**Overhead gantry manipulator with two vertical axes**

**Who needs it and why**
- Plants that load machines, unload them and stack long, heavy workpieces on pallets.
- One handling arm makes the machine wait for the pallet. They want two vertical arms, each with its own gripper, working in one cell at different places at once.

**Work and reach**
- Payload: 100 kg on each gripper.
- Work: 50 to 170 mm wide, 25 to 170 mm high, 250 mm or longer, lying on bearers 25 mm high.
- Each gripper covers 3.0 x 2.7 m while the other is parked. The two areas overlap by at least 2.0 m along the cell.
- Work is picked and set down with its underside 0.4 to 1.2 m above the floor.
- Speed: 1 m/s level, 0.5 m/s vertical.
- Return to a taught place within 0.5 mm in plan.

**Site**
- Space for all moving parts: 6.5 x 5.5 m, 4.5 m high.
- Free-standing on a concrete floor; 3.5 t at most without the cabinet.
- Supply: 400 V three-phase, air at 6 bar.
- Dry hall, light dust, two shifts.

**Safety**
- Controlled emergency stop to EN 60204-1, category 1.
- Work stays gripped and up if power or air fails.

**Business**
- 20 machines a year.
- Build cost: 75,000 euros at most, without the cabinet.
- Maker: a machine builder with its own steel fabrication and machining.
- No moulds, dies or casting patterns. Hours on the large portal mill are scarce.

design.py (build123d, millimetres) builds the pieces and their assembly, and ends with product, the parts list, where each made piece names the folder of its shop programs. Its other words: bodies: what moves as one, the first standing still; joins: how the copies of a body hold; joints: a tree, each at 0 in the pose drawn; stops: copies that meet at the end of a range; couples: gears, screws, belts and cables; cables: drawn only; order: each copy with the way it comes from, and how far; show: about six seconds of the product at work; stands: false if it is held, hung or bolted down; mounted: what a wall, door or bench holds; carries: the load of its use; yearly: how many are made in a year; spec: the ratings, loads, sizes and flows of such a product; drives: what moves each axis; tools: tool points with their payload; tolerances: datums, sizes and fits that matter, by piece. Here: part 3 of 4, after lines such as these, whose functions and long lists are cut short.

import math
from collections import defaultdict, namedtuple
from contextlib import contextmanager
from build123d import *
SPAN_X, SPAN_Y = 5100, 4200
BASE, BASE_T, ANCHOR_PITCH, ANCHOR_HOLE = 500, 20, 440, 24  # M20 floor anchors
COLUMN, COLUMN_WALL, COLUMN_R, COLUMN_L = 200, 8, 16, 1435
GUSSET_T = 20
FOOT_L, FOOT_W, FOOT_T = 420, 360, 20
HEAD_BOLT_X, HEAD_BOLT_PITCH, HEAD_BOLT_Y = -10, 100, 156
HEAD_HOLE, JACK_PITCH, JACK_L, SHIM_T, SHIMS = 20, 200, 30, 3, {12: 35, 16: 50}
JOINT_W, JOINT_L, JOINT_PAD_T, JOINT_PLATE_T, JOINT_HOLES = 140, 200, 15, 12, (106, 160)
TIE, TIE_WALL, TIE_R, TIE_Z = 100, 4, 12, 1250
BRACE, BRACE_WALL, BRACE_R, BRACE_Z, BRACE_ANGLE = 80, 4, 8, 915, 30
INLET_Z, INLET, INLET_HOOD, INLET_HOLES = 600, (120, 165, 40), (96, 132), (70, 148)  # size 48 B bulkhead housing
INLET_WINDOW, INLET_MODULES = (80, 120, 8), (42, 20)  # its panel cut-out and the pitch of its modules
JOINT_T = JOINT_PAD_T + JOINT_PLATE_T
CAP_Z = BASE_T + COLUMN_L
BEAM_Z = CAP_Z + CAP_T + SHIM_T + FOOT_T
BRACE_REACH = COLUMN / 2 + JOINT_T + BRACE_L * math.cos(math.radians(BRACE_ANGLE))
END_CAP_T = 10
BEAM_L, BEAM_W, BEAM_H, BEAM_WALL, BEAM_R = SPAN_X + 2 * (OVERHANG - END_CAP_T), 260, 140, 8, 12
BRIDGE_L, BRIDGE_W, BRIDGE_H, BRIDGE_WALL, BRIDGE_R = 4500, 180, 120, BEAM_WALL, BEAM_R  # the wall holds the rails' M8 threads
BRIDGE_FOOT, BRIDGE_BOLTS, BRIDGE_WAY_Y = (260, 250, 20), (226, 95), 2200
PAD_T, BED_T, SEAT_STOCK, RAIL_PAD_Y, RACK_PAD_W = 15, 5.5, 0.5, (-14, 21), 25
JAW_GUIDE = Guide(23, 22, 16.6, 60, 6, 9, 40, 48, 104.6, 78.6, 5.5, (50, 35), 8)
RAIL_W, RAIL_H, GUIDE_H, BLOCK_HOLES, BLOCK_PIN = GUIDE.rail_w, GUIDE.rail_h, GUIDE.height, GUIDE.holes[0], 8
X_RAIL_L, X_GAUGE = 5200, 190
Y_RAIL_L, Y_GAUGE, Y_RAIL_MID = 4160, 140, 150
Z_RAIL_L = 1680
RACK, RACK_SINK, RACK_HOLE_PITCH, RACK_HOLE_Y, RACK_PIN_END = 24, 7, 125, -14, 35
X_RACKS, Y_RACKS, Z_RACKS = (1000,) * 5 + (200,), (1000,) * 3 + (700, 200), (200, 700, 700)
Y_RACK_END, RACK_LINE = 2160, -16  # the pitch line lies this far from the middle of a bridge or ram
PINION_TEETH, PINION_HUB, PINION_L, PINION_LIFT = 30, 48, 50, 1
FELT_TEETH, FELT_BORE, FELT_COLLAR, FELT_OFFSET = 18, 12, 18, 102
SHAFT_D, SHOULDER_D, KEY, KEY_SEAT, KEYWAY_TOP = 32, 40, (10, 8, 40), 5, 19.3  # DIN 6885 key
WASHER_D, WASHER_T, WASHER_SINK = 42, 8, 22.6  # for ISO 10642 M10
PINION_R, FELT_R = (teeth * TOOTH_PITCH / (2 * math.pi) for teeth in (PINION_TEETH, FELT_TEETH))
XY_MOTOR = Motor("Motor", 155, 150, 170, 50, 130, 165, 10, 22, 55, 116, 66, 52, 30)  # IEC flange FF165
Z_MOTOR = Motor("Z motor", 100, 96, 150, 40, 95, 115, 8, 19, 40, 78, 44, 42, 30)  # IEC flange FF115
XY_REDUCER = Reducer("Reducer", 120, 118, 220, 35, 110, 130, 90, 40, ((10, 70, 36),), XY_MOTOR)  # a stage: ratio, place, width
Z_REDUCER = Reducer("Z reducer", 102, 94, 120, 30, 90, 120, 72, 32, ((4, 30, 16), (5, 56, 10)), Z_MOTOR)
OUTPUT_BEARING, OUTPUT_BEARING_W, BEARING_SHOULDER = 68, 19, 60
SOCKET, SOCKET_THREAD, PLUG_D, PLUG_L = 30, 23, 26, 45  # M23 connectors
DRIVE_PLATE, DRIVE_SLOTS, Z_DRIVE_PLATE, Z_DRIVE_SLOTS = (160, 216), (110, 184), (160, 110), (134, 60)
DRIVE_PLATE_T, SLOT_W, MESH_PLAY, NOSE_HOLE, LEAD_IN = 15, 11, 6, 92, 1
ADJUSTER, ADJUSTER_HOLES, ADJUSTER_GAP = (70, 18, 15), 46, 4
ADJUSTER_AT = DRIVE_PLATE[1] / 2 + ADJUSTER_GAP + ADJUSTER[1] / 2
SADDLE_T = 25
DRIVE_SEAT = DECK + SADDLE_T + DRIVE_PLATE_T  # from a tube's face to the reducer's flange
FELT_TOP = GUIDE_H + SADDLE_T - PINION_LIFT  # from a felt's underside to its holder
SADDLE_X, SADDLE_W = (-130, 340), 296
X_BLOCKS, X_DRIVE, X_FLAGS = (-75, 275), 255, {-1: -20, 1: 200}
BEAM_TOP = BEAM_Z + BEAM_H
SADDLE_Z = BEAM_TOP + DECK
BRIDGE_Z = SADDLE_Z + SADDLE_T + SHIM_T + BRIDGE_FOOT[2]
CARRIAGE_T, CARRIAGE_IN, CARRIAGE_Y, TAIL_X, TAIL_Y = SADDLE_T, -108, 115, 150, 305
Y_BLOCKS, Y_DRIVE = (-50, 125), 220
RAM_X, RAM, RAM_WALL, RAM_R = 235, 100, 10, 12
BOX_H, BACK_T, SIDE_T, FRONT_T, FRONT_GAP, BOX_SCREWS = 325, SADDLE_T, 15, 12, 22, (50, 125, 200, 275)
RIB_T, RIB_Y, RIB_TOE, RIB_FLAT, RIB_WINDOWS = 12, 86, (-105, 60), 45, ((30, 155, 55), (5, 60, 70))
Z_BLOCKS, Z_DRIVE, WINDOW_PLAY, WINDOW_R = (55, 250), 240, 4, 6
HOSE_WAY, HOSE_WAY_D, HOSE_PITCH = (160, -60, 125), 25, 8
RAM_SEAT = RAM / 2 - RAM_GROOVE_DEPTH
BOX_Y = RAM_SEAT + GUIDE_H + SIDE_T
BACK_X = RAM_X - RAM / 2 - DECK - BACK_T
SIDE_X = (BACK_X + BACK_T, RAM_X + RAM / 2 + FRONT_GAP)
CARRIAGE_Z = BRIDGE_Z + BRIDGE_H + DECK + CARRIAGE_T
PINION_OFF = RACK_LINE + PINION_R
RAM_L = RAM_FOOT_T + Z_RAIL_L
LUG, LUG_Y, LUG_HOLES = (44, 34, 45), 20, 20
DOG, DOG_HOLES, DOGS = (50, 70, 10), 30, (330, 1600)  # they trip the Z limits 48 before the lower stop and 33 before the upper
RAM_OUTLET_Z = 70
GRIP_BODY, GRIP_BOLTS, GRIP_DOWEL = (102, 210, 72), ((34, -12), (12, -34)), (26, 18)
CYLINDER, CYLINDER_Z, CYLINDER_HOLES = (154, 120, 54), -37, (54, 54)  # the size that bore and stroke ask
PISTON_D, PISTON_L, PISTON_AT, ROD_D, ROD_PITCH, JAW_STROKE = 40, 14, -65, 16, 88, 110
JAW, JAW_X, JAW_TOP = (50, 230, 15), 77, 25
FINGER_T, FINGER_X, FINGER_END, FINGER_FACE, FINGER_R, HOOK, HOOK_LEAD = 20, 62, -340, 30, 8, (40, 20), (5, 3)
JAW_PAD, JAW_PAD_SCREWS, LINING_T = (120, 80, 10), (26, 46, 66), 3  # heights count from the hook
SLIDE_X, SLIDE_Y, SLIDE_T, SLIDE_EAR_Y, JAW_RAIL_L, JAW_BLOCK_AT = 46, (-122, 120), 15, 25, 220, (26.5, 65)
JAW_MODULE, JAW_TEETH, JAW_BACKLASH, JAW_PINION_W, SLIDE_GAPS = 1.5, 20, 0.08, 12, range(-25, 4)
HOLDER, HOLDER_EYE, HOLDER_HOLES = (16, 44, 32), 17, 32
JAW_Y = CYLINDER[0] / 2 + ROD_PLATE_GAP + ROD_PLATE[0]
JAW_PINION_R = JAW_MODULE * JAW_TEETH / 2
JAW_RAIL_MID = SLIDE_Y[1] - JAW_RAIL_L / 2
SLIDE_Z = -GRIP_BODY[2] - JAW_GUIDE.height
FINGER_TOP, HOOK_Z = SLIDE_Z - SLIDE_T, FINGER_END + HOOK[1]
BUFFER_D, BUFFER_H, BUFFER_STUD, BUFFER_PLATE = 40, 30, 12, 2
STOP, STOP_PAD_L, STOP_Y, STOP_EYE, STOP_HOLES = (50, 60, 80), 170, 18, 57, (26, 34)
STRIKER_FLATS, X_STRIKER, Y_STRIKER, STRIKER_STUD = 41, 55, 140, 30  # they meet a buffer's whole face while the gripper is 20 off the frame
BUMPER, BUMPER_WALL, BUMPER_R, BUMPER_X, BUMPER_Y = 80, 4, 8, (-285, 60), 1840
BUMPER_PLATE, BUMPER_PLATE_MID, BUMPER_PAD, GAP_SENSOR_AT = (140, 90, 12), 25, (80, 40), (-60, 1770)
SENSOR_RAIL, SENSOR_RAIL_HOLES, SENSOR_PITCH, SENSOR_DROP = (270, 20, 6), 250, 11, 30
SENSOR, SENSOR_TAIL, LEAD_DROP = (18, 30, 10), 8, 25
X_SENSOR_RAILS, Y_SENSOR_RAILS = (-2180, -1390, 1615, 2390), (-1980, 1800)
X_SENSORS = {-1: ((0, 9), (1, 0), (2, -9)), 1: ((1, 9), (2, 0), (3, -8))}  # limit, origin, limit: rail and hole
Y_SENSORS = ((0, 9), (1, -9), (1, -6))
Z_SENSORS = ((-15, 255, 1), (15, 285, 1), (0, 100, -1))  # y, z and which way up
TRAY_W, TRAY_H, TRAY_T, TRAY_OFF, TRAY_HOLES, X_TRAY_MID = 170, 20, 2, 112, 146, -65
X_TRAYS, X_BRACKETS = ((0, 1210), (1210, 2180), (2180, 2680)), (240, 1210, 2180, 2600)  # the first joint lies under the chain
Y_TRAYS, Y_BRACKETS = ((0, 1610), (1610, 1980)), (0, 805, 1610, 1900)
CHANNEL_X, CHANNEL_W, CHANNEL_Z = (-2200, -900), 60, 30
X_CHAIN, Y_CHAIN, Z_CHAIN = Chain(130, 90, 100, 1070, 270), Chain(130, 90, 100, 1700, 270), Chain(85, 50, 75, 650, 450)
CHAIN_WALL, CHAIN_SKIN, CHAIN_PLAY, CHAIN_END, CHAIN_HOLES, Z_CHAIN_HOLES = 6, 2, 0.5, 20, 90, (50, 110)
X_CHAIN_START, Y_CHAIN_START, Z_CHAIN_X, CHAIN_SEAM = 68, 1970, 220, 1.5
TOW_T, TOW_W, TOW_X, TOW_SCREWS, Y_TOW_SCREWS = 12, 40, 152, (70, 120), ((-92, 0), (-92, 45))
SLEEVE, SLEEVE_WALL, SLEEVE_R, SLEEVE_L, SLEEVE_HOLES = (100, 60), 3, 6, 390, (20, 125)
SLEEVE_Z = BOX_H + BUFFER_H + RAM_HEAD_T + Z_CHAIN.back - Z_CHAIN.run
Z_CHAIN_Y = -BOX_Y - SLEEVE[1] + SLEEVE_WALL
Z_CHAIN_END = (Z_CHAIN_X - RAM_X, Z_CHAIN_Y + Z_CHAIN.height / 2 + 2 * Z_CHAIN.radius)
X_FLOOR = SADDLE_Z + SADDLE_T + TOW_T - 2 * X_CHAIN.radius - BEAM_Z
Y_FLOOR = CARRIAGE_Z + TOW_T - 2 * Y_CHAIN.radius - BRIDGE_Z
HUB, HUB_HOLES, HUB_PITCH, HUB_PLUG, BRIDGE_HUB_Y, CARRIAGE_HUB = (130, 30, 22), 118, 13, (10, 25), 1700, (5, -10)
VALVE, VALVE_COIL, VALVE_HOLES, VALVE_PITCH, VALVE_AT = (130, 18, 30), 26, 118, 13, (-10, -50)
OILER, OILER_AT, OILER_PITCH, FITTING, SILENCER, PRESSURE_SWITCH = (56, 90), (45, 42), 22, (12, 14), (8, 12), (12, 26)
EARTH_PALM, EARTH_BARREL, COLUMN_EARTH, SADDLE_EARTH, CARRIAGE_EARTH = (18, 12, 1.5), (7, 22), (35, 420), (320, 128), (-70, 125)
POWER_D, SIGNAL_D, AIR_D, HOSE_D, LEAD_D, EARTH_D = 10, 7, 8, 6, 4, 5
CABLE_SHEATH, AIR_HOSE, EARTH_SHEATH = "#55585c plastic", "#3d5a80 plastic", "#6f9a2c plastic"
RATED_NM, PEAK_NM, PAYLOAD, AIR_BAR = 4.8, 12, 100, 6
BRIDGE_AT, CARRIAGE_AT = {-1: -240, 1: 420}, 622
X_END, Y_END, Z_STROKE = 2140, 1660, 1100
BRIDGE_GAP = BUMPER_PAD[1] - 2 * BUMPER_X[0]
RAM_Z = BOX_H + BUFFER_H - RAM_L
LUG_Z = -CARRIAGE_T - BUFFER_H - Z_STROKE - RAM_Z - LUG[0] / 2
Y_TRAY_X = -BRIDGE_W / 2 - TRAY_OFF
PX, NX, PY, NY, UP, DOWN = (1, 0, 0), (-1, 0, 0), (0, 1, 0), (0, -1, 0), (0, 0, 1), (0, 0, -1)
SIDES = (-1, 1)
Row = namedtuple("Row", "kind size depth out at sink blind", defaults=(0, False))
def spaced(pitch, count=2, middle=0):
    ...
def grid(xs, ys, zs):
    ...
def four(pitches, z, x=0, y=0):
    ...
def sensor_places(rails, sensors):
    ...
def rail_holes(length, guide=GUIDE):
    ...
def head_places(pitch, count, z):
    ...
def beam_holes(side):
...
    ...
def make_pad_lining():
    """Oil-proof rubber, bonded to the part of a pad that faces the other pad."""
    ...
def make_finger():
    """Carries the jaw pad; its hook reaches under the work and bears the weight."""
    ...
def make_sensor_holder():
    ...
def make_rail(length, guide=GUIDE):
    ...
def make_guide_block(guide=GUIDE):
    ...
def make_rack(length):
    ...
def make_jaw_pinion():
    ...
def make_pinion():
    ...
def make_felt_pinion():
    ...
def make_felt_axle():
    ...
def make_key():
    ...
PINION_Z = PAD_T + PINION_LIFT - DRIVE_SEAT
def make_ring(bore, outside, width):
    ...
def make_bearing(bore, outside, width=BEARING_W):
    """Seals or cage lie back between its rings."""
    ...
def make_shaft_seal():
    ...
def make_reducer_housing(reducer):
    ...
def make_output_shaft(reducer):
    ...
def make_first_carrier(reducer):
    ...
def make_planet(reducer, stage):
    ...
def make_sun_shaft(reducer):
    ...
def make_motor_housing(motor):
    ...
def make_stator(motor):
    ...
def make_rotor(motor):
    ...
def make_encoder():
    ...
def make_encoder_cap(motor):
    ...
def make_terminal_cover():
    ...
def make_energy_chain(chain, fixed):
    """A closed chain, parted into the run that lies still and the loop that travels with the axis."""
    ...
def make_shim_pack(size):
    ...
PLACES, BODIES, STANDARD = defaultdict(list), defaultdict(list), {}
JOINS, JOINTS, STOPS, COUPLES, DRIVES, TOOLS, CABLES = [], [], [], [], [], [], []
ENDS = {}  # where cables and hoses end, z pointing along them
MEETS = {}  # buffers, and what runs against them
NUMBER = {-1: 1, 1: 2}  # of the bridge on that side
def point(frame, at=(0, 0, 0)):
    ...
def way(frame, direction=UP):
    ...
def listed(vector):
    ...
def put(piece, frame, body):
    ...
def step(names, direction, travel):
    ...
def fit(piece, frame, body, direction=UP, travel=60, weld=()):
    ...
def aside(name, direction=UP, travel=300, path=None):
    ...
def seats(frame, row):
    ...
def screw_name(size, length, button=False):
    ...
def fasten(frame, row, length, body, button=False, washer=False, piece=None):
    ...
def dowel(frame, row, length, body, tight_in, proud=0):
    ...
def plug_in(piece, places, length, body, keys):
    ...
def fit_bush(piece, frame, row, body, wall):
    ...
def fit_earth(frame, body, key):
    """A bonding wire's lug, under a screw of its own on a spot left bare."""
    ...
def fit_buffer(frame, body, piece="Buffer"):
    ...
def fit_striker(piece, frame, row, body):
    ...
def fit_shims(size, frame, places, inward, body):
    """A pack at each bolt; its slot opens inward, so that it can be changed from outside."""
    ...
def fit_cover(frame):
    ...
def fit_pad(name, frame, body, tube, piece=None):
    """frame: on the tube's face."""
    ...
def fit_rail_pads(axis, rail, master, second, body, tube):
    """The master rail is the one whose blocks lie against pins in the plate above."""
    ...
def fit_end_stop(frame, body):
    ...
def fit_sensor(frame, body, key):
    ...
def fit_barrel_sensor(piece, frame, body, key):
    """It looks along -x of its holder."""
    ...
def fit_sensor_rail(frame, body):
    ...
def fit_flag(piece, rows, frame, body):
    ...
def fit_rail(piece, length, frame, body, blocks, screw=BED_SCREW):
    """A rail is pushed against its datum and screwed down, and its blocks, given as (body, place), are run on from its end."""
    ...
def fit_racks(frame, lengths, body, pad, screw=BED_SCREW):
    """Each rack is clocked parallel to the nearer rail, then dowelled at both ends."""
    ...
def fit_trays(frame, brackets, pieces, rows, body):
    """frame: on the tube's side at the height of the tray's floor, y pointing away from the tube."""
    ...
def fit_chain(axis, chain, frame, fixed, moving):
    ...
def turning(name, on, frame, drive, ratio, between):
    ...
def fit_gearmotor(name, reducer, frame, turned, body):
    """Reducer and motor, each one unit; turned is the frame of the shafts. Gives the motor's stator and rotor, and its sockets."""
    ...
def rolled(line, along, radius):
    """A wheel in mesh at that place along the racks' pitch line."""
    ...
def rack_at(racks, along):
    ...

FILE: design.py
def fit_felt(name, line, along, body):
    at, holder = rolled(line, along, FELT_R), line * Pos(along, PINION_R, PINION_LIFT + FELT_TOP)
    with aside(f"{name} oiler", path=[way(line, PY) * MESH_PLAY, way(line) * (FELT_TOP + 10)]):
        fit("Felt holder", holder, body)
        names = [put("Felt axle", at, body), put("Felt pinion", at, f"{name} felt")]
        step(names, way(at, DOWN), 20)
        plug_in("Oil fitting", seats(holder, FELT_HOLDER_ROWS["axle"]), FITTING[1], body, [f"{name} oil"])  # on X it is fed by an oil gun
    fasten(holder, FELT_HOLDER_ROWS["screws"], 30, body)
    return names[1], along


def fit_drive(name, axis, sense, reducer, line, along, racks, felt, body):
    """line: the start of the racks' pitch line; sense: how the pinion's place along it changes with the axis."""
    big = reducer is XY_REDUCER
    frame = line * Pos(along, PINION_R, DRIVE_SEAT - PAD_T)
    plate, wheel, slow = frame * Pos(0, 0, -DRIVE_PLATE_T), rolled(line, along, PINION_R), f"{name} pinion"
    pinion = put("Pinion", wheel, slow)
    turning(slow, body, frame, axis, -sense * math.degrees(1 / PINION_R), [pinion, rack_at(racks, along)])
    turning(f"{name} felt", body, rolled(line, felt[1], FELT_R), axis, -sense * math.degrees(1 / FELT_R), [felt[0], rack_at(racks, felt[1])])
    with aside(f"{name} drive", path=[way(frame, PY) * MESH_PLAY, way(frame) * 110]):
        fit("Drive plate" if big else "Z drive plate", plate, body)
        turned = wheel * Pos(0, 0, -PINION_Z)
        by, sockets = fit_gearmotor(name, reducer, frame, turned, body)
        fit("Key", turned, slow, PX, 20)
        step([pinion], way(frame, DOWN), 60)
        end = wheel * Pos(0, 0, -WASHER_T) * Rot(180, 0, 0)
        fit("Pinion washer", end, slow)
        fit("End screw", end, slow)
    fasten(plate, Row("pass", 10, DRIVE_PLATE_T, UP, four(DRIVE_SLOTS if big else Z_DRIVE_SLOTS, DRIVE_PLATE_T)), 35, body, washer=True)
    edge = plate * facing((0, (DRIVE_PLATE if big else Z_DRIVE_PLATE)[1] / 2, DRIVE_PLATE_T / 2), PY)
    if big:
        block = plate * Pos(0, ADJUSTER_AT, 0)
        fit("Mesh adjuster", block, body, travel=30)
        fasten(block, ADJUSTER_ROWS["screws"], 25, body)
    with aside(f"{name} push screw", way(edge), 35):  # on Z it is threaded through the rib
        fit(screw_name(6, 30), edge * Pos(0, 0, 30), body)
        fit("Nut M6", edge * Pos(0, 0, ADJUSTER_GAP + ADJUSTER[1] if big else RIB_Y + RIB_T / 2 - PINION_OFF - Z_DRIVE_PLATE[1] / 2), body, DOWN, 30)
    plug_in("Motor plug", sockets, PLUG_L, body, [f"{name} power", f"{name} encoder"])
    return by


def column_frame(sx, sy):
    """x points to the beam's end."""
    return Pos(sx * SPAN_X / 2, sy * SPAN_Y / 2, 0) * Rot(0, 0, 90 - 90 * sx)


def tie_seat(sx, sy):
    return facing((sx * SPAN_X / 2, sy * (SPAN_Y - COLUMN) / 2, TIE_Z), (0, -sy, 0), PX)


def brace_seats(sx, sy):
    return [column_frame(sx, sy) * facing(at, out, PY) for at, out in (((-COLUMN / 2, 0, BRACE_Z), NX), ((-BRACE_REACH, 0, BEAM_Z), DOWN))]


def build_column(sx, sy):
    frame = column_frame(sx, sy)
    with aside(f"column {NUMBER[sx]}{NUMBER[sy]}"):
        base = fit("Base plate", frame, "frame")
        tube = fit("Feed column tube" if sx < 0 else "Column tube", frame * Pos(0, 0, BASE_T), "frame", weld=[base])
        for turn in (0, 90, 180, 270):
            fit("Base gusset", frame * Rot(0, 0, turn) * facing((COLUMN / 2, GUSSET_T / 2, BASE_T), NY, PX), "frame", PX, weld=[base, tube])
        cap = fit("Column cap", frame * Pos(0, 0, CAP_Z), "frame", weld=[tube])
        for turn in (0, 180):
            fit("Cap gusset", frame * Rot(0, 0, turn) * facing((COLUMN / 2, -GUSSET_T / 2, CAP_Z), PY, PX), "frame", PX, weld=[cap, tube])
        for seat in (tie_seat(sx, sy), brace_seats(sx, sy)[0]):
            fit("Joint pad", seat, "frame", weld=[tube])
    if sx < 0:
        inlet = frame * facing((COLUMN / 2, 0, INLET_Z), PX, PY)
        fit("Base connector", inlet, "frame")
        fasten(inlet, INLET_ROWS["screws"], 12, "frame")
        fit_earth(frame * facing((COLUMN / 2, *COLUMN_EARTH), PX, UP), "frame", f"column {NUMBER[sy]} earth")
    return cap


def build_strut(name, piece, frame, ends, direction):
    plates = [seat * Pos(0, 0, JOINT_PAD_T) for seat in ends]
    with aside(name, direction):
        tube = fit(piece, frame, "frame")
        for at in plates:
            fit("Joint plate", at, "frame", DOWN, weld=[tube])
    for at in plates:
        fasten(at, JOINT_PLATE_ROWS["screws"], 25, "frame")


def x_line(side):
    return Pos(-sum(X_RACKS) / 2, side * SPAN_Y / 2 - PINION_R, BEAM_TOP + PAD_T)


def build_beam(side, caps):
    frame, rows = Pos(0, side * SPAN_Y / 2, BEAM_Z), beam_holes(side)
    top = frame * Pos(0, 0, BEAM_H)
    feet = {sx: column_frame(sx, side) * Pos(0, 0, BEAM_Z - FOOT_T) for sx in SIDES}
    stops = {sx: top * Pos(sx * (X_END + SADDLE_X[1] + X_STRIKER + BUFFER_H), STOP_Y, 0) * Rot(0, 0, 90 - 90 * sx) for sx in SIDES}
    ends = {sx: frame * facing((sx * BEAM_L / 2, 0, BEAM_H / 2), (sx, 0, 0), PY) for sx in SIDES}
    for at in feet.values():
        fit_shims(16, at, head_places(HEAD_BOLT_PITCH, 4, -SHIM_T), lambda x, y, z: (0, -y, 0), "frame")
    with aside(f"beam {NUMBER[side]}"):
        tube = fit("Near beam" if side < 0 else "Far beam", frame, "frame")
        for sx in SIDES:
            fit("Feed end cap" if sx < 0 else "Beam end cap", ends[sx], "frame", weld=[tube])
            fit("Beam foot", feet[sx], "frame", DOWN, weld=[tube])
            fit("Joint pad", brace_seats(sx, side)[1], "frame", weld=[tube])
        for at in stops.values():
            fit("Stop pad", at, "frame", weld=[tube])
        if side > 0:
            fit("Lead channel", frame * Pos(0, -(BEAM_W + CHANNEL_W) / 2, CHANNEL_Z), "frame", NY, weld=[tube])
        pad = fit_pad("X rack", top * Pos(0, RACK_HOLE_Y - PINION_R, 0), "frame", tube)
        fit_rail_pads("X", X_RAIL_L, *[top * Rot(0, 0, turn) * Pos(0, -X_GAUGE / 2, 0) for turn in (0, 180)], "frame", tube)
        fit("Beam grommet", seats(frame, rows["inlet"])[0], "frame", travel=35)
    for sx in SIDES:
        fasten(feet[sx] * Pos(0, 0, JACK_L - FOOT_T - SHIM_T), FOOT_ROWS["jacks"], JACK_L, "frame")
        fasten(feet[sx], FOOT_ROWS["bolts"]._replace(size=16), 45, "frame", washer=True, piece="Head bolt")
        dowel(feet[sx], FOOT_ROWS["pins"], 40, "frame", caps[sx, side])
    for at in [ends[-1] * Pos(0, 0, END_CAP_T)] + [frame * facing(p, DOWN, PX) for p in rows["hand holes"].at]:
        fit_cover(at)
    for y in spaced(X_GAUGE):
        fit_rail("X rail", X_RAIL_L, top * Pos(0, y, PAD_T), "frame", [(f"bridge {NUMBER[s]}", BRIDGE_AT[s] + s * x) for s in SIDES for x in X_BLOCKS])
    racks = fit_racks(x_line(side), X_RACKS, "frame", pad)
    for sx, at in stops.items():
        MEETS["x", sx] = fit_end_stop(at, "frame")
    front = lambda x, proud=0: top * facing((x, -BEAM_W / 2 - proud, -SENSOR_DROP), NY, PX)
    for x in X_SENSOR_RAILS:
        fit_sensor_rail(front(x), "frame")
    for k, x in enumerate(sensor_places(X_SENSOR_RAILS, X_SENSORS[side])):
        fit_sensor(front(x, SENSOR_RAIL[2]), "frame", f"x{NUMBER[side]} sensor {k}")
    fit("Beam grommet", seats(frame, rows["outlet"])[0], "frame", travel=15)
    fit_bush("Lead grommet", frame, rows["leads"], "frame", tube)
    fit_trays(frame * Pos(X_TRAY_MID, side * BEAM_W / 2, X_FLOOR) * Rot(0, 0, 90 - 90 * side), X_BRACKETS, ("X tray", "X middle tray", "X end tray"), X_TRAY_ROWS, "frame")
    return racks


def bridge_frame(s):
    """Under the middle of the bridge's tube; the two bridges are half a turn apart."""
    return Pos(BRIDGE_AT[s], 0, BRIDGE_Z) * Rot(0, 0, 90 - 90 * s)


def carriage_frame(s):
    return bridge_frame(s) * Pos(0, CARRIAGE_AT, CARRIAGE_Z - BRIDGE_Z)


def ram_frame(s):
    return carriage_frame(s) * Pos(RAM_X, 0, RAM_Z)


def y_line(s):
    return bridge_frame(s) * Pos(RACK_LINE, Y_RACK_END, BRIDGE_H + PAD_T) * Rot(0, 0, -90)


def z_line(s):
    return ram_frame(s) * facing((-RAM / 2 - PAD_T, RACK_LINE, RAM_L - sum(Z_RACKS)), NX, UP)


def x_chain_frame(s, side):
    return Pos(X_TRAY_MID + s * X_CHAIN_START, side * ((SPAN_Y + BEAM_W) / 2 + TRAY_OFF), BEAM_Z + X_FLOOR) * Rot(0, 0, 90 - 90 * s)


def y_chain_frame(s):
    return bridge_frame(s) * Pos(Y_TRAY_X, Y_CHAIN_START, Y_FLOOR) * Rot(0, 0, -90)


def z_chain_frame(s):
    return carriage_frame(s) * facing((Z_CHAIN_X, Z_CHAIN_Y, SLEEVE_Z), PY, UP)


def x_name(s, side):
    return f"x{NUMBER[s]} {'near' if side < 0 else 'far'}"


def sliding(name, on, moves, frame, direction, limits, by, rated, peak, speed, brake=True, **more):
    JOINTS.append({"name": name, "type": "slide", "on": on, "moves": moves, "at": listed(point(frame)), "axis": list(direction), "range": sorted(limits), **more})
    DRIVES.append({"joint": name, "by": by, "rated": rated, "peak": peak, "speed": speed, "brake": brake})


def thrust(reducer, torque):
    """Newtons at the rack from that motor torque, with 5 % lost in each stage."""
    return round(torque * math.prod(0.95 * stage[0] for stage in reducer.stages) * 1000 / PINION_R, -1)


def piston_force(rod):
    """Newtons of a jaw's cylinder, on the side of its piston that has this rod."""
    return round(AIR_BAR / 10 * math.pi / 4 * (PISTON_D ** 2 - rod ** 2), -1)


def build_bridge(s, x_racks):
    n, frame = NUMBER[s], bridge_frame(s)
    body, top = f"bridge {n}", frame * Pos(0, 0, BRIDGE_H)
    saddles = {side: frame * Pos(0, s * side * SPAN_Y / 2, SADDLE_Z - BRIDGE_Z) for side in SIDES}
    along, plates = BRIDGE_AT[s] + s * X_DRIVE + sum(X_RACKS) / 2, {}
    for side, at in saddles.items():
        with aside(f"{x_name(s, side)} saddle", travel=100):
            plates[side] = fit("Saddle", at, body)
            dowel(at, SADDLE_ROWS[f"block datum {s}"], 30, body, plates[side])
            MEETS["saddle", s] = fit_striker("X striker", at, SADDLE_ROWS[f"striker {s}"], body)
        fasten(at, SADDLE_ROWS["blocks"], 25, body)
        fit_shims(12, at, grid(*BRIDGE_BOLT_XY, SADDLE_T), lambda x, y, z: (-x, 0, 0), body)  # each as thick as a feeler finds the gap, so that the foot twists nothing
    fit_flag("Sensor flag", X_FLAG_ROWS, saddles[s] * facing((X_FLAGS[s], -s * SADDLE_W / 2, SADDLE_T / 2), (0, -s, 0), (s, 0, 0)), body)
    stops = {end: top * Pos(STOP_Y, end * (Y_END + reach + Y_STRIKER + BUFFER_H), 0) * Rot(0, 0, 90 * end) for end, reach in ((-1, CARRIAGE_Y), (1, TAIL_Y))}
    rails = [top * Pos(x, Y_RAIL_MID, 0) * Rot(0, 0, 90) for x in reversed(spaced(Y_GAUGE))]  # the outer one is the master
    feet = {side: at * Pos(0, 0, SADDLE_T + SHIM_T) for side, at in saddles.items()}
    with aside(body):
        tube = fit("Bridge tube", frame, body)
        for end in SIDES:
            fit("Bridge end cap", frame * facing((0, end * BRIDGE_L / 2, BRIDGE_H / 2), (0, end, 0), PX), body, weld=[tube])
            fit("Bridge foot", feet[end], body, DOWN, weld=[tube])
            arm = frame * Pos(0, end * BUMPER_Y, -BUMPER / 2)
            face = arm * facing((BUMPER_X[0] + BUMPER_PLATE[2], 0, 0), NX, PY)
            MEETS["bumper plate", s, end] = fit("Bumper plate", face, body, weld=[fit("Bumper arm", arm, body, DOWN, weld=[tube])])
        for at in stops.values():
            fit("Stop pad", at, body, weld=[tube])
        pad = fit_pad("Y rack", y_line(s) * Pos(sum(Y_RACKS) / 2, RACK_HOLE_Y, -PAD_T), body, tube)
        fit_rail_pads("Y", Y_RAIL_L, rails[0], rails[1] * Rot(0, 0, 180), body, tube)
        MEETS["bumper", s] = fit_buffer(seats(face, BUMPER_ROWS["buffer"])[0], body, "Bridge buffer")
        fit_barrel_sensor("Gap sensor", frame * facing((*GAP_SENSOR_AT, 0), DOWN, PX), body, f"gap sensor {n}")
        flank = lambda face, y, proud=0: top * facing((face * (BRIDGE_W / 2 + proud), y, -SENSOR_DROP), (face, 0, 0), (0, face, 0))
        for face in SIDES:
            fit("Beam grommet", seats(frame, BRIDGE_ROWS[f"way {face}"])[0], body, travel=15)
            for y in Y_SENSOR_RAILS:
                fit_sensor_rail(flank(face, y), body)
        for k, y in enumerate(sensor_places(Y_SENSOR_RAILS, Y_SENSORS)):
            fit_sensor(flank(-1, y, SENSOR_RAIL[2]), body, f"y{n} sensor {k}")
        fit_trays(frame * Pos(-BRIDGE_W / 2, 0, Y_FLOOR) * Rot(0, 0, 90), Y_BRACKETS, ("Y tray", "Y end tray"), Y_TRAY_ROWS, body)
        fit_io_box(frame * facing((0, BRIDGE_HUB_Y, 0), DOWN, PY), body, 6)
    for at in feet.values():
        fasten(at, Row("pass", 12, BRIDGE_FOOT[2], UP, grid(*BRIDGE_BOLT_XY, BRIDGE_FOOT[2])), 45, body, washer=True)
    dowel(feet[s], BRIDGE_FOOT_ROWS["pins"], 45, body, plates[s])  # the other end finds its own place in its slots
    for side, at in saddles.items():
        felt = fit_felt(x_name(s, side), x_line(side), along - s * FELT_OFFSET, body)
        by = fit_drive(x_name(s, side), f"x{n}", 1, XY_REDUCER, x_line(side), along, x_racks[side], felt, body)
        flip = Pos(0, 0, 0) if side == s else Pos(0, 0, TOW_T) * Rot(180, 0, 0)
        step([put("Long tow arm" if s < 0 else "Short tow arm", at * Pos(0, 0, SADDLE_T) * flip, body)], (0, side, 0), 120)
        fasten(at, Row("pass", 8, TOW_T, UP, grid(TOW_X, [s * side * y for y in TOW_SCREWS], SADDLE_T + TOW_T)), 25, body)
        fit_chain("X", X_CHAIN, x_chain_frame(s, side), "frame", body)
    fit_earth(saddles[s] * facing((*SADDLE_EARTH, SADDLE_T), UP, PY), body, f"{body} earth")
    for at in rails:
        fit_rail("Y rail", Y_RAIL_L, at * Pos(0, 0, PAD_T), body, [(f"carriage {n}", CARRIAGE_AT + y - Y_RAIL_MID) for y in Y_BLOCKS])
    racks = fit_racks(y_line(s), Y_RACKS, body, pad)
    for end, at in stops.items():
        MEETS["y", s, end] = fit_end_stop(at, body)
    sliding(f"x{n}", "frame", body, frame, PX, x_limits(s), by, 2 * thrust(XY_REDUCER, RATED_NM), 2 * thrust(XY_REDUCER, PEAK_NM), 1000,
            after={f"x{NUMBER[-s]}": x_limits(-s)[0]})
    return racks


def x_limits(s):
    """Outward to the end stop; inward to the other bridge, when that stands at its own end."""
    return s * X_END - BRIDGE_AT[s], s * (BRIDGE_GAP - X_END) - BRIDGE_AT[s]


def fit_io_box(frame, body, used):
    fit("IO box", frame, body, travel=30)
    fasten(frame, HUB_ROWS["screws"], 30, body)
    plug_in("Sensor plug", seats(frame, HUB_ROWS["ports"]), HUB_PLUG[1], body, [f"{body} port {k}" for k in range(used)])


def side_plate_frame(s, side):
    return carriage_frame(s) * facing((0, side * (BOX_Y - SIDE_T), 0), (0, side, 0), (-side, 0, 0))


def build_carriage(s, y_racks):
    n, frame = NUMBER[s], carriage_frame(s)
    body, y_along, z_along = f"carriage {n}", Y_RACK_END - CARRIAGE_AT - Y_DRIVE, Z_DRIVE - RAM_Z - RAM_L + sum(Z_RACKS)
    back, front = (frame * facing((x, 0, 0), PX, PY) for x in (BACK_X, SIDE_X[1]))
    walls = {side: side_plate_frame(s, side) for side in SIDES}
    with aside(body, travel=100):
        plate = fit("Carriage plate", frame, body)
        dowel(frame, CARRIAGE_ROWS["block datum"], 30, body, plate)
        dowel(frame, CARRIAGE_ROWS["pins"], 30, body, plate, 12)
        fit_bush("Hose grommet", back, BACK_ROWS["hoses"], body, fit("Back plate", back, body, PY))
        for y in spaced(2 * RIB_Y):
            fit("Rib", frame * facing((0, y + RIB_T / 2, 0), NY, PX), body, PY)
        fasten(back, BACK_ROWS["ribs"], 30, body)
        fit_bush("Hose grommet", walls[-1], side_plate_holes(-1)["hoses"], body, fit("Chain side plate", walls[-1], body))
        fasten(back, BACK_ROWS["side -1"], 30, body)
        for row in ("back", "side -1", "ribs"):
            fasten(frame, CARRIAGE_ROWS[row], 30, body)
        strikers = {end: fit_striker("Y striker", frame, CARRIAGE_ROWS[f"striker {end}"], body) for end in SIDES}
        lower = fit_buffer(seats(back, BACK_ROWS["buffer"])[0], body)
        upper = fit_buffer(seats(frame, CARRIAGE_ROWS["buffer"])[0] * Pos(0, 0, -CARRIAGE_T) * Rot(180, 0, 0), body)
    fasten(frame, CARRIAGE_ROWS["blocks"], 25, body)
    y_felt = fit_felt(f"y{n}", y_line(s), y_along + FELT_OFFSET, body)
    fit_flag("Carriage flag", Y_FLAG_ROWS, frame * facing((CARRIAGE_IN, 0, -CARRIAGE_T / 2), NX, NY), body)
    fit("Y tow plate", frame, body, travel=30)
    fasten(frame, Y_TOW_ROWS["carriage"], 25, body)
    fit_chain("Y", Y_CHAIN, y_chain_frame(s), f"bridge {n}", body)
    fit_earth(frame * facing((*CARRIAGE_EARTH, 0), UP, NX), body, f"{body} earth")
    fit_io_box(frame * Pos(*CARRIAGE_HUB), body, 8)
    valve, oiler = frame * Pos(*VALVE_AT), frame * Pos(*OILER_AT)
    fit("Gripper valve", valve, body, travel=30)
    fasten(valve, VALVE_ROWS["screws"], 30, body)
    ports = seats(valve, VALVE_ROWS["ports"])
    plug_in("Check fitting", ports, FITTING[1], body, [f"valve {n} port 0"])
    plug_in("Hose fitting", ports[1:], FITTING[1], body, [f"valve {n} port {k}" for k in range(1, 5)])
    step([put("Silencer", at, body) for at in ports[5:7]], UP, 15)
    plug_in("Pressure switch", ports[7:], PRESSURE_SWITCH[1], body, [f"pressure switch {n}"])
    ENDS.update({f"valve {n} coil {k}": (body, valve * Pos(x, 0, VALVE[2] - 2)) for k, x in enumerate(spaced(VALVE[0] + VALVE_COIL))})
    fit("Lubricator", oiler, body, travel=30)
    plug_in("Hose fitting", seats(oiler, OILER_ROWS["ports"]), FITTING[1], body, [f"oiler {n} y", f"oiler {n} z"])
    z_felt = fit_felt(f"z{n}", z_line(s), z_along - FELT_OFFSET, body)
    head, lug, z_racks = build_ram(s)
    fit("Motor side plate", walls[1], body)  # it lies on its blocks before it is screwed to back and base, so the box takes its width from the ram
    for side, at in walls.items():
        fasten(at, side_plate_holes(side)["blocks"], 16, body)
    fasten(back, BACK_ROWS["side 1"], 30, body)
    fasten(frame, CARRIAGE_ROWS["side 1"], 30, body)
    sleeve = frame * Pos(Z_CHAIN_X, -BOX_Y - SLEEVE[1] / 2, SLEEVE_Z)
    fit("Chain sleeve", sleeve, body, NY)
    fasten(sleeve * Pos(0, -SLEEVE_WALL, 0), SLEEVE_ROWS["box"]._replace(out=NY), 16, body, button=True)
    with aside(f"front {n}", way(front), 60):
        fit("Front plate", front, body)
        for k, (y, z, up) in enumerate(Z_SENSORS):
            fit_sensor(front * facing((y, z, 0), DOWN, (-up, 0, 0)), body, f"z{n} sensor {k}")
    fasten(front, FRONT_ROWS["sides"], 20, body)
    step([put("Z chain run", z_chain_frame(s), body), put("Z chain loop", z_chain_frame(s), f"ram {n}")], UP, SLEEVE_L + 10)
    fasten(sleeve, SLEEVE_ROWS["chain"], 8, body, button=True)
    fasten(z_chain_frame(s), Z_LOOP_ROWS["head"], 16, f"ram {n}")
    by = fit_drive(f"z{n}", f"z{n}", -1, Z_REDUCER, z_line(s), z_along, z_racks, z_felt, body)
    sliding(f"z{n}", body, f"ram {n}", frame * Pos(RAM_X, 0, 0), UP, (0, Z_STROKE), by, thrust(Z_REDUCER, RATED_NM), thrust(Z_REDUCER, PEAK_NM), 500)
    by = fit_drive(f"y{n}", f"y{n}", -s, XY_REDUCER, y_line(s), y_along, y_racks, y_felt, body)
    limits = {end: s * (end * Y_END - CARRIAGE_AT) for end in SIDES}
    sliding(f"y{n}", f"bridge {n}", body, frame, PY, limits.values(), by, thrust(XY_REDUCER, RATED_NM), thrust(XY_REDUCER, PEAK_NM), 1000)
    STOPS.extend({"joint": f"y{n}", "at": at, "between": [strikers[end], MEETS["y", s, end]]} for end, at in limits.items())
    STOPS.extend([{"joint": f"z{n}", "at": 0, "between": [head, lower]}, {"joint": f"z{n}", "at": Z_STROKE, "between": [lug, upper]}])


def build_ram(s):
    n, frame = NUMBER[s], ram_frame(s)
    body, middle = f"ram {n}", RAM_L - Z_RAIL_L / 2
    with aside(body, UP, RAM_L):
        tube = fit("Ram tube", frame, body)
        foot = fit("Ram foot", frame, body, DOWN, weld=[tube])
        pad = fit("Z rack pad", z_line(s) * Pos(sum(Z_RACKS) / 2, RACK_HOLE_Y, -PAD_T), body, weld=[tube])
        head = fit("Ram head", frame * Pos(0, 0, RAM_L), body, weld=[tube])
        racks = fit_racks(z_line(s), Z_RACKS, body, pad, 25)
        for side in SIDES:
            fit_rail("Z rail", Z_RAIL_L, frame * facing((0, side * RAM_SEAT, middle), (0, side, 0), UP), body, [(f"carriage {n}", z - RAM_Z - middle) for z in Z_BLOCKS], 25)
        for z in DOGS:
            dog = frame * facing((RAM / 2, 0, z), PX, PY)
            fit("Ram dog", dog, body)
            fasten(dog, DOG_ROWS["screws"], 12, body)
    at = frame * facing((-RAM / 2, LUG_Y, LUG_Z), NX, UP)
    lug = fit("Ram lug", at, body)
    fasten(at, LUG_ROWS["screws"], 45, body)
    for side in SIDES:
        fit_bush("Hose grommet", frame, RAM_ROWS[f"hoses {side}"], body, tube)
    build_gripper(n, Pos(point(frame)))
    return head, lug, racks

def build_jaw(jaw, half, eye):
    """Rail, slide, finger and pad are built aside and run into their block. Gives the slide."""
    at, finger = half * Pos(0, 0, FINGER_TOP), half * facing((FINGER_X - FINGER_T / 2, 0, 0), PX, PY)
    rail, pad = half * facing((JAW_BLOCK_AT[0], JAW_RAIL_MID, SLIDE_Z), UP, PY), half * facing((FINGER_X, FINGER_FACE, HOOK_Z), NY, PX)
    with aside(jaw, way(half, PY), JAW_RAIL_L + 30):
        slide = fit("Jaw slide", at, jaw)
        fit("Jaw rail", rail, jaw)
        fasten(rail, rail_holes(JAW_RAIL_L, JAW_GUIDE)["screws"], 25, jaw)
        fit("Finger", finger, jaw, NY)
        fasten(at, SLIDE_ROWS["finger"], 20, jaw)
        backing = fit("Jaw pad", pad, jaw)
        fasten(pad, JAW_PAD_ROWS["screws"], 12, jaw)
        JOINS.append([fit("Pad lining", pad * Pos(0, 0, JAW_PAD[2]), jaw), backing, "glue"])
        if eye:
            fit_barrel_sensor("Part sensor", finger * EYE_SEAT, jaw, eye)
    return slide


def build_gripper(n, frame):
    """Two jaws hang from profile rails, which bear the work; two cylinders draw them together, and a pinion keeps them in step."""
    body, link, under = f"ram {n}", f"jaw {n} pinion", frame * Pos(0, 0, -GRIP_BODY[2])
    halves = {f"jaw {n}{letter}": (side, frame * Rot(0, 0, 90 - 90 * side)) for side, letter in zip(SIDES, "ab")}
    with aside(f"gripper {n}", DOWN, 60):
        block = fit("Gripper body", frame, body)
        dowel(frame, GRIP_ROWS["pins"], 20, body, block, 10)
        fit("Pinion post", under, body, DOWN)
        fasten(frame, GRIP_ROWS["post"], 70, body)
        for _, half in halves.values():
            fit("Jaw block", half * facing((*JAW_BLOCK_AT, SLIDE_Z), UP, PY), body, DOWN)
        fasten(frame, GRIP_ROWS["blocks"], 70, body)
    fasten(frame, GRIP_ROWS["ram"], 70, body)
    slides = [build_jaw(jaw, half, side < 0 and f"part sensor {n}") for jaw, (side, half) in halves.items()]
    pinion = fit("Jaw pinion", frame * Pos(0, 0, SLIDE_Z), link, DOWN, 30)
    fit("Clip", under * Pos(0, 0, CLIP_Z) * Rot(0, 0, 90), body, NX, 25)
    for jaw, (side, half) in halves.items():
        at, plate = half * facing((GRIP_BODY[0] / 2, 0, CYLINDER_Z), PX, PY), half * facing((0, JAW_Y, 0), PY, PX)
        by = [put("Cylinder body", at, body), put("Cylinder rods", at, jaw)]
        step(by, way(at), 60)
        fasten(at, CYLINDER_ROWS["screws"], 55, body)
        plug_in("Hose fitting", seats(at, CYLINDER_ROWS["ports"]), FITTING[1], body, [f"{jaw} open", f"{jaw} shut"])
        fit("Jaw plate", plate, jaw)
        fasten(plate, JAW_ROWS["finger"], 20, jaw)
        fasten(plate, JAW_ROWS["rods"], 16, jaw)  # tightened last, with the jaw shut, so that the rods follow the rail
        sliding(jaw, body, jaw, at, (0, side, 0), (0, JAW_STROKE), by, piston_force(ROD_D), piston_force(0), 200, brake=False)
    JOINTS.append({"name": link, "type": "hinge", "on": body, "moves": link, "at": listed(point(frame, (0, 0, SLIDE_Z - JAW_PINION_W / 2))), "axis": list(UP)})
    COUPLES.extend([{"follows": link, "drive": f"jaw {n}a", "ratio": math.degrees(1 / JAW_PINION_R), "between": [pinion, slides[0]]},
                    {"follows": f"jaw {n}b", "drive": link, "ratio": math.radians(JAW_PINION_R), "between": [slides[1], pinion]}])
    TOOLS.append({"on": block, "at": listed(point(frame, (0, 0, HOOK_Z))), "payload_kg": PAYLOAD})


# ---------------------------------------------------------------- cables and hoses
def via(body, frame, *points, radius=0):
    """Corners of a route; a radius of 0 stands for the cable's least."""
    return [(body, point(frame, p), radius) for p in points]


def leaving(key, length):
    body, frame = ENDS[key]
    return via(body, frame, (0, 0, 0), (0, 0, length))


def reaching(key, length):
    return leaving(key, length)[::-1]


def through_chain(chain, frame, fixed, moving):
    low, far = chain.height / 2, chain.run + chain.radius
    high = low + 2 * chain.radius
    return via(fixed, frame, (CHAIN_END, 0, low)) + via(moving, frame, (far, 0, low), (far, 0, high), radius=2 * chain.radius) + via(moving, frame, (chain.run - chain.back, 0, high))


def beside(route, offset):
    """The route of one cable that keeps its place in a bundle."""
    out, offset = [], Vector(offset)
    for k, (body, at, radius) in enumerate(route):
        if 0 < k < len(route) - 1:
            before, after = (at - route[k - 1][1]).normalized(), (route[k + 1][1] - at).normalized()
            lean = offset.dot(after) / (1 + before.dot(after))
            out.append((body, at + offset - before * lean, radius))
            offset -= (before + after) * lean
        else:
            out.append((body, at + offset, radius))
    return out


def lay(diameter, route, finish=CABLE_SHEATH):
    """Rounds the route's corners to three diameters or more and adds the cable."""
    legs = [b[1] - a[1] for a, b in zip(route, route[1:])]
    wanted = [0] + [max(r, 3.3 * diameter) * math.tan(math.radians(a.get_angle(b)) / 2) for (_, _, r), a, b in zip(route[1:], legs, legs[1:])] + [0]
    room = [min(1, leg.length / max(a + b, 0.001)) for leg, a, b in zip(legs, wanted, wanted[1:])]
    marks = [(*route[0][:2], legs[0])]
    for k, (body, at, _) in enumerate(route[1:-1], 1):
        cut = wanted[k] * min(room[k - 1:k + 1])
        marks += [(body, at - legs[k - 1].normalized() * cut, legs[k - 1]), (body, at + legs[k].normalized() * cut, legs[k])]
    marks.append((*route[-1][:2], legs[-1]))
    marks = [a for a, b in zip(marks, marks[1:]) if (a[1] - b[1]).length > 1] + marks[-1:]
    CABLES.append({"d": diameter, "finish": finish, "through": [[body, listed(at), listed(leg.normalized())] for body, at, leg in marks]})


def local(frame, at):
    return point(frame.inverse(), at)


def up_the_column(side):
    """From the base connector up inside the feed column, into the beam."""
    frame = Pos(-SPAN_X / 2, side * SPAN_Y / 2, 0)
    return via("frame", frame, (-(COLUMN + INLET[2]) / 2, 0, INLET_Z), (0, 0, INLET_Z), (0, 0, BEAM_Z + X_FLOOR + X_CHAIN.height / 2), radius=40)


def lane(k):
    """Places in the main bundle: four power cables in the middle, twelve thin ones round them."""
    return Vector(0, 7.5, 0).rotate(Axis.X, 45 + 90 * k) if k < 4 else Vector(0, 17, 0).rotate(Axis.X, 30 * k)


def in_lane(route, k):
    """A cable of the main bundle, which fans out at its start to a module of the base connector."""
    (body, start, radius), offset = route[0], lane(k)
    return [(body, start + Vector(0, math.copysign(INLET_MODULES[0] / 2, offset.Y), 3 * offset.Z), radius)] + beside(route, offset)[1:]


def to_saddle(s, side):
    frame = Pos(X_TRAY_MID, side * SPAN_Y / 2, BEAM_Z + X_FLOOR + X_CHAIN.height / 2)
    return (up_the_column(side) + via("frame", frame, (0, 0, 0), (0, side * (BEAM_W / 2 + TRAY_OFF), 0), radius=45)
            + through_chain(X_CHAIN, x_chain_frame(s, side), "frame", f"bridge {NUMBER[s]}"))


def wire_beam(side):
    frame = Pos(0, side * SPAN_Y / 2, BEAM_Z)
    for k, (x, y, z) in enumerate(beam_holes(side)["leads"].at):
        key, mid = f"x{NUMBER[side]} sensor {k}", X_FLOOR + X_CHAIN.height / 2
        route = in_lane(up_the_column(side) + via("frame", frame, (100 - SPAN_X / 2, 0, mid)), 12 + k)
        route += via("frame", frame, (200 - SPAN_X / 2, -70 + 6 * k, z), (x, -70 + 6 * k, z))
        sensor = local(frame, point(ENDS[key][1]))
        if abs(sensor.X - x) > 1:  # along the channel
            z, out = CHANNEL_Z + TRAY_T + LEAD_D, y - CHANNEL_W / 2
            route += via("frame", frame, (x, out, route[-1][1].Z - BEAM_Z), (x + 100, out, z))
        lay(LEAD_D, route + reaching(key, sensor.Z - z))
    out, under = (COLUMN + INLET[2]) / 2, INLET_Z - INLET_HOOD[1] / 2
    lay(EARTH_D, via("frame", column_frame(-1, side), *grid(out, COLUMN_EARTH[0], (under, under - 30))) + reaching(f"column {NUMBER[side]} earth", 20), EARTH_SHEATH)


def wire_bridge(s):
    n, frame, deck = NUMBER[s], bridge_frame(s), carriage_frame(s)
    bridge, carriage, level = f"bridge {n}", f"carriage {n}", Y_FLOOR + Y_CHAIN.height / 2
    kinds = (("power", POWER_D, 0), ("encoder", SIGNAL_D, 4))
    for side in SIDES:
        for kind, diameter, first in kinds:
            route, key = in_lane(to_saddle(s, side), first + (0 if side == s else 3)), f"{x_name(s, side)} {kind}"
            mouth, plug = route[-1][1], point(ENDS[key][1])
            lay(diameter, route + via(bridge, Pos(), (plug.X, mouth.Y, mouth.Z)) + reaching(key, plug.Z - mouth.Z))
    mouth = local(frame, to_saddle(s, s)[-1][1])
    across = to_saddle(s, s) + via(bridge, frame, (X_DRIVE + 45, mouth.Y, mouth.Z), (X_DRIVE + 45, BRIDGE_WAY_Y, level), radius=50)
    y_chain = through_chain(Y_CHAIN, y_chain_frame(s), bridge, carriage)
    trunk = across + via(bridge, frame, (Y_TRAY_X, BRIDGE_WAY_Y, level), radius=60) + y_chain
    for kind, diameter, first in kinds:
        route, key = in_lane(trunk, first + 1), f"y{n} {kind}"
        mouth, plug = local(deck, route[-1][1]), local(deck, point(ENDS[key][1]))
        turns = [(mouth.X, plug.Y)] if plug.X < 0 else [(mouth.X, BOX_Y + 10 + 3 * first), (plug.X, BOX_Y + 10 + 3 * first)]
        lay(diameter, route + via(carriage, deck, *[(*p, mouth.Z) for p in turns]) + reaching(key, plug.Z - mouth.Z))
        route, key = in_lane(trunk, first + 2), f"z{n} {kind}"
        mouth, plug = local(deck, route[-1][1]), local(deck, point(ENDS[key][1]))
        lay(diameter, route + via(carriage, deck, (mouth.X, mouth.Y + 25, mouth.Z)) + reaching(key, plug.Z - mouth.Z))
    route = in_lane(to_saddle(s, s), 9)
    mouth = local(frame, route[-1][1])
    lay(EARTH_D, route + via(bridge, frame, (SADDLE_EARTH[0], mouth.Y, mouth.Z)) + reaching(f"{bridge} earth", 25), EARTH_SHEATH)
    route = in_lane(trunk, 11)
    mouth = local(deck, route[-1][1])
    lay(EARTH_D, route + via(carriage, deck, (mouth.X, CARRIAGE_EARTH[1], mouth.Z)) + reaching(f"{carriage} earth", 25), EARTH_SHEATH)
    gap, low = -BRIDGE_W / 2 - 18, Y_FLOOR + 18  # leads lie between tube and tray

    def to_box(port):
        end = reaching(f"{bridge} port {port}", 30)
        corner = local(frame, end[0][1])
        return via(bridge, frame, (gap, corner.Y, low), (gap, corner.Y, corner.Z)) + end

    def on_carriage(route, key):
        mouth, plug = local(deck, route[-1][1]), local(deck, point(ENDS[key][1]))
        return route + via(carriage, deck, (mouth.X, plug.Y, mouth.Z)) + reaching(key, 45)

    lay(SIGNAL_D, in_lane(across + via(bridge, frame, (gap, BRIDGE_WAY_Y, level)), 8)
        + via(bridge, frame, (gap - 50, BRIDGE_WAY_Y, level), (gap - 50, BRIDGE_WAY_Y - 100, level), (gap, Y_CHAIN_START + 30, low)) + to_box(4))
    lay(SIGNAL_D, on_carriage(to_box(3)[::-1] + via(bridge, frame, (gap, Y_CHAIN_START + 60, low + 10))
                              + beside(via(bridge, frame, (Y_TRAY_X, Y_CHAIN_START + 60, level)) + y_chain, way(frame, PX) * 30), f"{carriage} port 0"))
    lay(AIR_D, on_carriage(in_lane(trunk, 10), f"valve {n} port 0"), AIR_HOSE)
    for k in range(3):
        key = f"y{n} sensor {k}"
        lay(LEAD_D, leaving(key, 25) + (via(bridge, frame, (gap, -Y_BRACKETS[-1] + 150, low)) if k == 0 else []) + to_box(k))
    start, end = leaving(f"gap sensor {n}", 20), reaching(f"{bridge} port 5", 20)
    lay(LEAD_D, start + via(bridge, Pos(), (start[1][1].X, start[1][1].Y, end[0][1].Z)) + end)


def wire_carriage(s):
    n, deck, grip = NUMBER[s], carriage_frame(s), Pos(point(ram_frame(s)))
    carriage, ram, (x, y, z) = f"carriage {n}", f"ram {n}", HOSE_WAY
    for k in range(3):
        key, level, across = f"z{n} sensor {k}", z + HOSE_PITCH * (1 - k), y - HOSE_PITCH * (k == 1)
        drop, wall = abs(local(deck, point(ENDS[key][1])).Z - level), -RAM_SEAT - (RAIL_H + GUIDE_H) / 2
        lay(LEAD_D, leaving(key, drop) + via(carriage, deck, (SIDE_X[1] - SENSOR[2] / 2, wall, level), (x + 30, wall, level), (x - 20, across, level), (BACK_X - 20, across, level))
            + reaching(f"{carriage} port {3 + k}", level - HUB[2] - HUB_PLUG[1]))
    for k in range(2):
        lay(LEAD_D, leaving(f"valve {n} coil {k}", 45) + reaching(f"{carriage} port {1 + k}", 26))
    lay(LEAD_D, leaving(f"pressure switch {n}", 21) + reaching(f"{carriage} port 7", 30))
    window = RIB_WINDOWS[0]
    lay(LEAD_D, leaving(f"oiler {n} y", window[1] - OILER[1] - FITTING[1]) + via(carriage, deck, (window[0], Y_DRIVE - FELT_OFFSET, window[1])) + reaching(f"y{n} oil", 20), "clear")
    lay(LEAD_D, leaving(f"oiler {n} z", Z_DRIVE - FELT_OFFSET - OILER[1] - FITTING[1]) + reaching(f"z{n} oil", 28), "clear")
    leg = Z_CHAIN_Y + Z_CHAIN.height / 2
    trunk = (via(carriage, deck, (BACK_X - 20, y, z), (x, y, z), (x, leg, z), (Z_CHAIN_X, leg, z)) + through_chain(Z_CHAIN, z_chain_frame(s), carriage, ram)
             + via(ram, ram_frame(s), (*Z_CHAIN_END, RAM_L - 100), (0, 0, RAM_L - 400), (0, 0, 3 * RAM_OUTLET_Z)))

    def down_the_ram(key, offset, side, y, z):
        """To a cylinder's side of the ram, and out at that place in its bush."""
        route = beside(trunk, way(deck, (0, *offset)))
        turns = grid(side * HOSE_PITCH, y, (2 * RAM_OUTLET_Z, RAM_OUTLET_Z + z)) + [(side * out, y, RAM_OUTLET_Z + z)]
        return leaving(key, route[0][1].Z - point(ENDS[key][1]).Z) + route + via(ram, grip, *turns)

    out = (GRIP_BODY[0] + CYLINDER[2]) / 2
    for k, (move, letter) in enumerate((move, letter) for move in ("open", "shut") for letter in "ab"):
        offset, side = (spaced(HOSE_PITCH)[k % 2], spaced(HOSE_PITCH)[k // 2]), SIDES[k % 2]
        lay(HOSE_D, down_the_ram(f"valve {n} port {1 + k}", offset, side, side * offset[1], -3) + reaching(f"jaw {n}{letter} {move}", 30), AIR_HOSE)
    x, y, bow = -FINGER_X - FINGER_T / 2 - HOLDER_EYE, -JAW_Y - JAW[2] - LEAD_D, RAM_OUTLET_Z + JAW_STROKE  # the lead's bow gives the jaw its stroke
    lay(LEAD_D, down_the_ram(f"{carriage} port 6", (0, 0), -1, 0, 6)[:-1] + via(ram, grip, *grid(x - 8, 0, (RAM_OUTLET_Z + 6, bow)), radius=30)
        + via(f"jaw {n}a", grip, (x - 8, y, bow), radius=30) + reaching(f"part sensor {n}", 16))


def build_robot():
    caps = {(sx, sy): build_column(sx, sy) for sx in SIDES for sy in SIDES}
    for sx in SIDES:
        build_strut(f"tie {NUMBER[sx]}", "Tie bar", Pos(sx * SPAN_X / 2, 0, TIE_Z) * Rot(0, 0, 90), [tie_seat(sx, sy) for sy in SIDES], (sx, 0, 0))
    x_racks = {side: build_beam(side, caps) for side in SIDES}
    for sx, sy in caps:
        frame = column_frame(sx, sy) * Pos(-COLUMN / 2 - JOINT_T, 0, BRACE_Z) * Rot(0, 0, 180) * Rot(0, -BRACE_ANGLE, 0)
        build_strut(f"brace {NUMBER[sx]}{NUMBER[sy]}", "Knee brace", frame, brace_seats(sx, sy), Vector(-sx, 0, -1).normalized())
    for s in SIDES:
        build_carriage(s, build_bridge(s, x_racks))
    for s in SIDES:
        STOPS.append({"joint": f"x{NUMBER[s]}", "at": x_limits(s)[0], "between": [MEETS["saddle", s], MEETS["x", s]]})
        STOPS.append({"joint": f"x{NUMBER[s]}", "at": x_limits(s)[1], "between": [MEETS["bumper", s], MEETS["bumper plate", -s, -1]]})
        wire_beam(s)
        wire_bridge(s)
        wire_carriage(s)
    JOINTS.sort(key=lambda joint: (joint["type"] == "hinge", joint["name"].startswith("jaw"), joint["name"][:2]))


build_robot()


def copies(piece, shape):
    return [place * shape for place in PLACES[piece]]


if __name__ == "__main__":
    assembly = Compound(children=[
        *copies("Base gusset", make_base_gusset()),  # Base gusset
        *copies("Cap gusset", make_cap_gusset()),  # Cap gusset
        *copies("Column tube", make_column_tube()),  # Column tube
        *copies("Feed column tube", make_feed_column_tube()),  # Feed column tube
        *copies("Joint pad", make_joint_pad()),  # Joint pad
        *copies("Joint plate", make_joint_plate()),  # Joint plate
        *copies("Knee brace", make_knee_brace()),  # Knee brace
        *copies("Near beam", make_near_beam()),  # Near beam
        *copies("Far beam", make_far_beam()),  # Far beam
        *copies("Beam end cap", make_beam_end_cap()),  # Beam end cap
        *copies("Feed end cap", make_feed_end_cap()),  # Feed end cap
        *copies("Hand hole cover", make_hand_hole_cover()),  # Hand hole cover
        *copies("Bridge tube", make_bridge_tube()),  # Bridge tube
        *copies("Bridge end cap", make_bridge_end_cap()),  # Bridge end cap
        *copies("Bumper arm", make_bumper_arm()),  # Bumper arm
        *copies("Bumper plate", make_bumper_plate()),  # Bumper plate
        *copies("Long tow arm", make_long_tow_arm()),  # Long tow arm
        *copies("Short tow arm", make_short_tow_arm()),  # Short tow arm
        *copies("Tray bracket", make_tray_bracket()),  # Tray bracket
        *copies("Y tow plate", make_y_tow_plate()),  # Y tow plate
        *copies("Base plate", make_base_plate()),  # Base plate
        *copies("Column cap", make_column_cap()),  # Column cap
        *copies("Beam foot", make_beam_foot()),  # Beam foot
        *copies("Bridge foot", make_bridge_foot()),  # Bridge foot
        *copies("X rail pad", make_x_rail_pad()),  # X rail pad
        *copies("Y rail pad", make_y_rail_pad()),  # Y rail pad
        *copies("X second rail pad", make_x_second_rail_pad()),  # X second rail pad
        *copies("Y second rail pad", make_y_second_rail_pad()),  # Y second rail pad
        *copies("X rack pad", make_x_rack_pad()),  # X rack pad
        *copies("Y rack pad", make_y_rack_pad()),  # Y rack pad
        *copies("Stop pad", make_stop_pad()),  # Stop pad
        *copies("End stop", make_end_stop()),  # End stop
        *copies("X tray", make_x_tray()),  # X tray
        *copies("X middle tray", make_x_middle_tray()),  # X middle tray
        *copies("X end tray", make_x_end_tray()),  # X end tray
        *copies("Y tray", make_y_tray()),  # Y tray
        *copies("Y end tray", make_y_end_tray()),  # Y end tray
        *copies("Lead channel", make_lead_channel()),  # Lead channel
        *copies("Tie bar", make_tie_bar()),  # Tie bar
        *copies("Ram tube", make_ram_tube()),  # Ram tube
        *copies("Ram head", make_ram_head()),  # Ram head
        *copies("Ram foot", make_ram_foot()),  # Ram foot
        *copies("Z rack pad", make_z_rack_pad()),  # Z rack pad
        *copies("Chain sleeve", make_chain_sleeve()),  # Chain sleeve
        *copies("Saddle", make_saddle()),  # Saddle
        *copies("Drive plate", make_drive_plate()),  # Drive plate
        *copies("Z drive plate", make_z_drive_plate()),  # Z drive plate
        *copies("Mesh adjuster", make_mesh_adjuster()),  # Mesh adjuster
        *copies("Sensor flag", make_sensor_flag()),  # Sensor flag
        *copies("Carriage flag", make_carriage_flag()),  # Carriage flag
        *copies("X striker", make_x_striker()),  # X striker
        *copies("Y striker", make_y_striker()),  # Y striker
        *copies("Felt holder", make_felt_holder()),  # Felt holder
        *copies("Ram lug", make_ram_lug()),  # Ram lug
        *copies("Sensor rail", make_sensor_rail()),  # Sensor rail
        *copies("Ram dog", make_ram_dog()),  # Ram dog
        *copies("Jaw pad", make_jaw_pad()),  # Jaw pad
        *copies("Pad lining", make_pad_lining()),  # Pad lining
        *copies("Jaw slide", make_jaw_slide()),  # Jaw slide
        *copies("Pinion post", make_pinion_post()),  # Pinion post
        *copies("Sensor holder", make_sensor_holder()),  # Sensor holder
        *copies("Pinion washer", make_pinion_washer()),  # Pinion washer
        *copies("Finger", make_finger()),  # Finger
        *copies("Carriage plate", make_carriage_plate()),  # Carriage plate
        *copies("Back plate", make_back_plate()),  # Back plate
        *copies("Chain side plate", make_chain_side_plate()),  # Chain side plate
        *copies("Motor side plate", make_motor_side_plate()),  # Motor side plate
        *copies("Rib", make_rib()),  # Rib
        *copies("Gripper body", make_gripper_body()),  # Gripper body
        *copies("Jaw plate", make_jaw_plate()),  # Jaw plate
        *copies("Front plate", make_front_plate()),  # Front plate
        *copies("X rail bed", make_bed(*BEDS["X rail bed"])),  # X rail bed
        *copies("Y rail bed", make_bed(*BEDS["Y rail bed"])),  # Y rail bed
        *copies("X rack bed", make_bed(*BEDS["X rack bed"])),  # X rack bed
        *copies("Y rack bed", make_bed(*BEDS["Y rack bed"])),  # Y rack bed
        *copies("Shim pack M12", make_shim_pack(12)),  # Shim pack M12
        *copies("Shim pack M16", make_shim_pack(16)),  # Shim pack M16
        *copies("X rail", make_rail(X_RAIL_L)),  # X rail
        *copies("X block", make_guide_block()),  # X block
        *copies("Y rail", make_rail(Y_RAIL_L)),  # Y rail
        *copies("Y block", make_guide_block()),  # Y block
        *copies("Z rail", make_rail(Z_RAIL_L)),  # Z rail
        *copies("Z block", make_guide_block()),  # Z block
        *copies("Jaw rail", make_rail(JAW_RAIL_L, JAW_GUIDE)),  # Jaw rail
        *copies("Jaw block", make_guide_block(JAW_GUIDE)),  # Jaw block
        *copies("Jaw pinion", make_jaw_pinion()),  # Jaw pinion
        *copies("Rack 200", make_rack(200)),  # Rack 200
        *copies("Rack 700", make_rack(700)),  # Rack 700
        *copies("Rack 1000", make_rack(1000)),  # Rack 1000
        *copies("Pinion", make_pinion()),  # Pinion
        *copies("Felt pinion", make_felt_pinion()),  # Felt pinion
        *copies("Felt axle", make_felt_axle()),  # Felt axle
        *copies("Key", make_key()),  # Key
        *copies("Reducer housing", make_reducer_housing(XY_REDUCER)),  # Reducer housing
        *copies("Reducer output shaft", make_output_shaft(XY_REDUCER)),  # Reducer output shaft
        *copies("Reducer sun shaft", make_sun_shaft(XY_REDUCER)),  # Reducer sun shaft
        *copies("Reducer planet", make_planet(XY_REDUCER, 0)),  # Reducer planet
        *copies("Reducer output bearing", make_bearing(SHOULDER_D, OUTPUT_BEARING, OUTPUT_BEARING_W)),  # Reducer output bearing
        *copies("Reducer input bearing", make_bearing(XY_REDUCER.hub, XY_REDUCER.hub + 22)),  # Reducer input bearing
        *copies("Reducer seal", make_shaft_seal()),  # Reducer seal
        *copies("Z reducer housing", make_reducer_housing(Z_REDUCER)),  # Z reducer housing
        *copies("Z reducer output shaft", make_output_shaft(Z_REDUCER)),  # Z reducer output shaft
        *copies("Z reducer sun shaft", make_sun_shaft(Z_REDUCER)),  # Z reducer sun shaft
        *copies("Z reducer planet", make_planet(Z_REDUCER, 0)),  # Z reducer planet
        *copies("Z reducer output bearing", make_bearing(SHOULDER_D, OUTPUT_BEARING, OUTPUT_BEARING_W)),  # Z reducer output bearing
        *copies("Z reducer input bearing", make_bearing(Z_REDUCER.hub, Z_REDUCER.hub + 22)),  # Z reducer input bearing
        *copies("Z reducer seal", make_shaft_seal()),  # Z reducer seal
        *copies("Z reducer first carrier", make_first_carrier(Z_REDUCER)),  # Z reducer first carrier
        *copies("Z reducer first planet", make_planet(Z_REDUCER, 1)),  # Z reducer first planet
        *copies("Motor housing", make_motor_housing(XY_MOTOR)),  # Motor housing
        *copies("Motor stator", make_stator(XY_MOTOR)),  # Motor stator
        *copies("Motor rotor", make_rotor(XY_MOTOR)),  # Motor rotor
        *copies("Motor bearing", make_bearing(XY_MOTOR.shaft, XY_MOTOR.bearing)),  # Motor bearing
        *copies("Motor encoder", make_encoder()),  # Motor encoder
        *copies("Motor cap", make_encoder_cap(XY_MOTOR)),  # Motor cap
        *copies("Motor brake", make_ring(XY_MOTOR.shaft + 6, XY_MOTOR.bore, XY_MOTOR.brake)),  # Motor brake
        *copies("Z motor housing", make_motor_housing(Z_MOTOR)),  # Z motor housing
        *copies("Z motor stator", make_stator(Z_MOTOR)),  # Z motor stator
        *copies("Z motor rotor", make_rotor(Z_MOTOR)),  # Z motor rotor
        *copies("Z motor bearing", make_bearing(Z_MOTOR.shaft, Z_MOTOR.bearing)),  # Z motor bearing
        *copies("Z motor encoder", make_encoder()),  # Z motor encoder
        *copies("Z motor cap", make_encoder_cap(Z_MOTOR)),  # Z motor cap
        *copies("Z motor brake", make_ring(Z_MOTOR.shaft + 6, Z_MOTOR.bore, Z_MOTOR.brake)),  # Z motor brake
        *copies("Z motor terminal cover", make_terminal_cover()),  # Z motor terminal cover
        *copies("X chain run", make_energy_chain(X_CHAIN, fixed=True)),  # X chain run
        *copies("X chain loop", make_energy_chain(X_CHAIN, fixed=False)),  # X chain loop
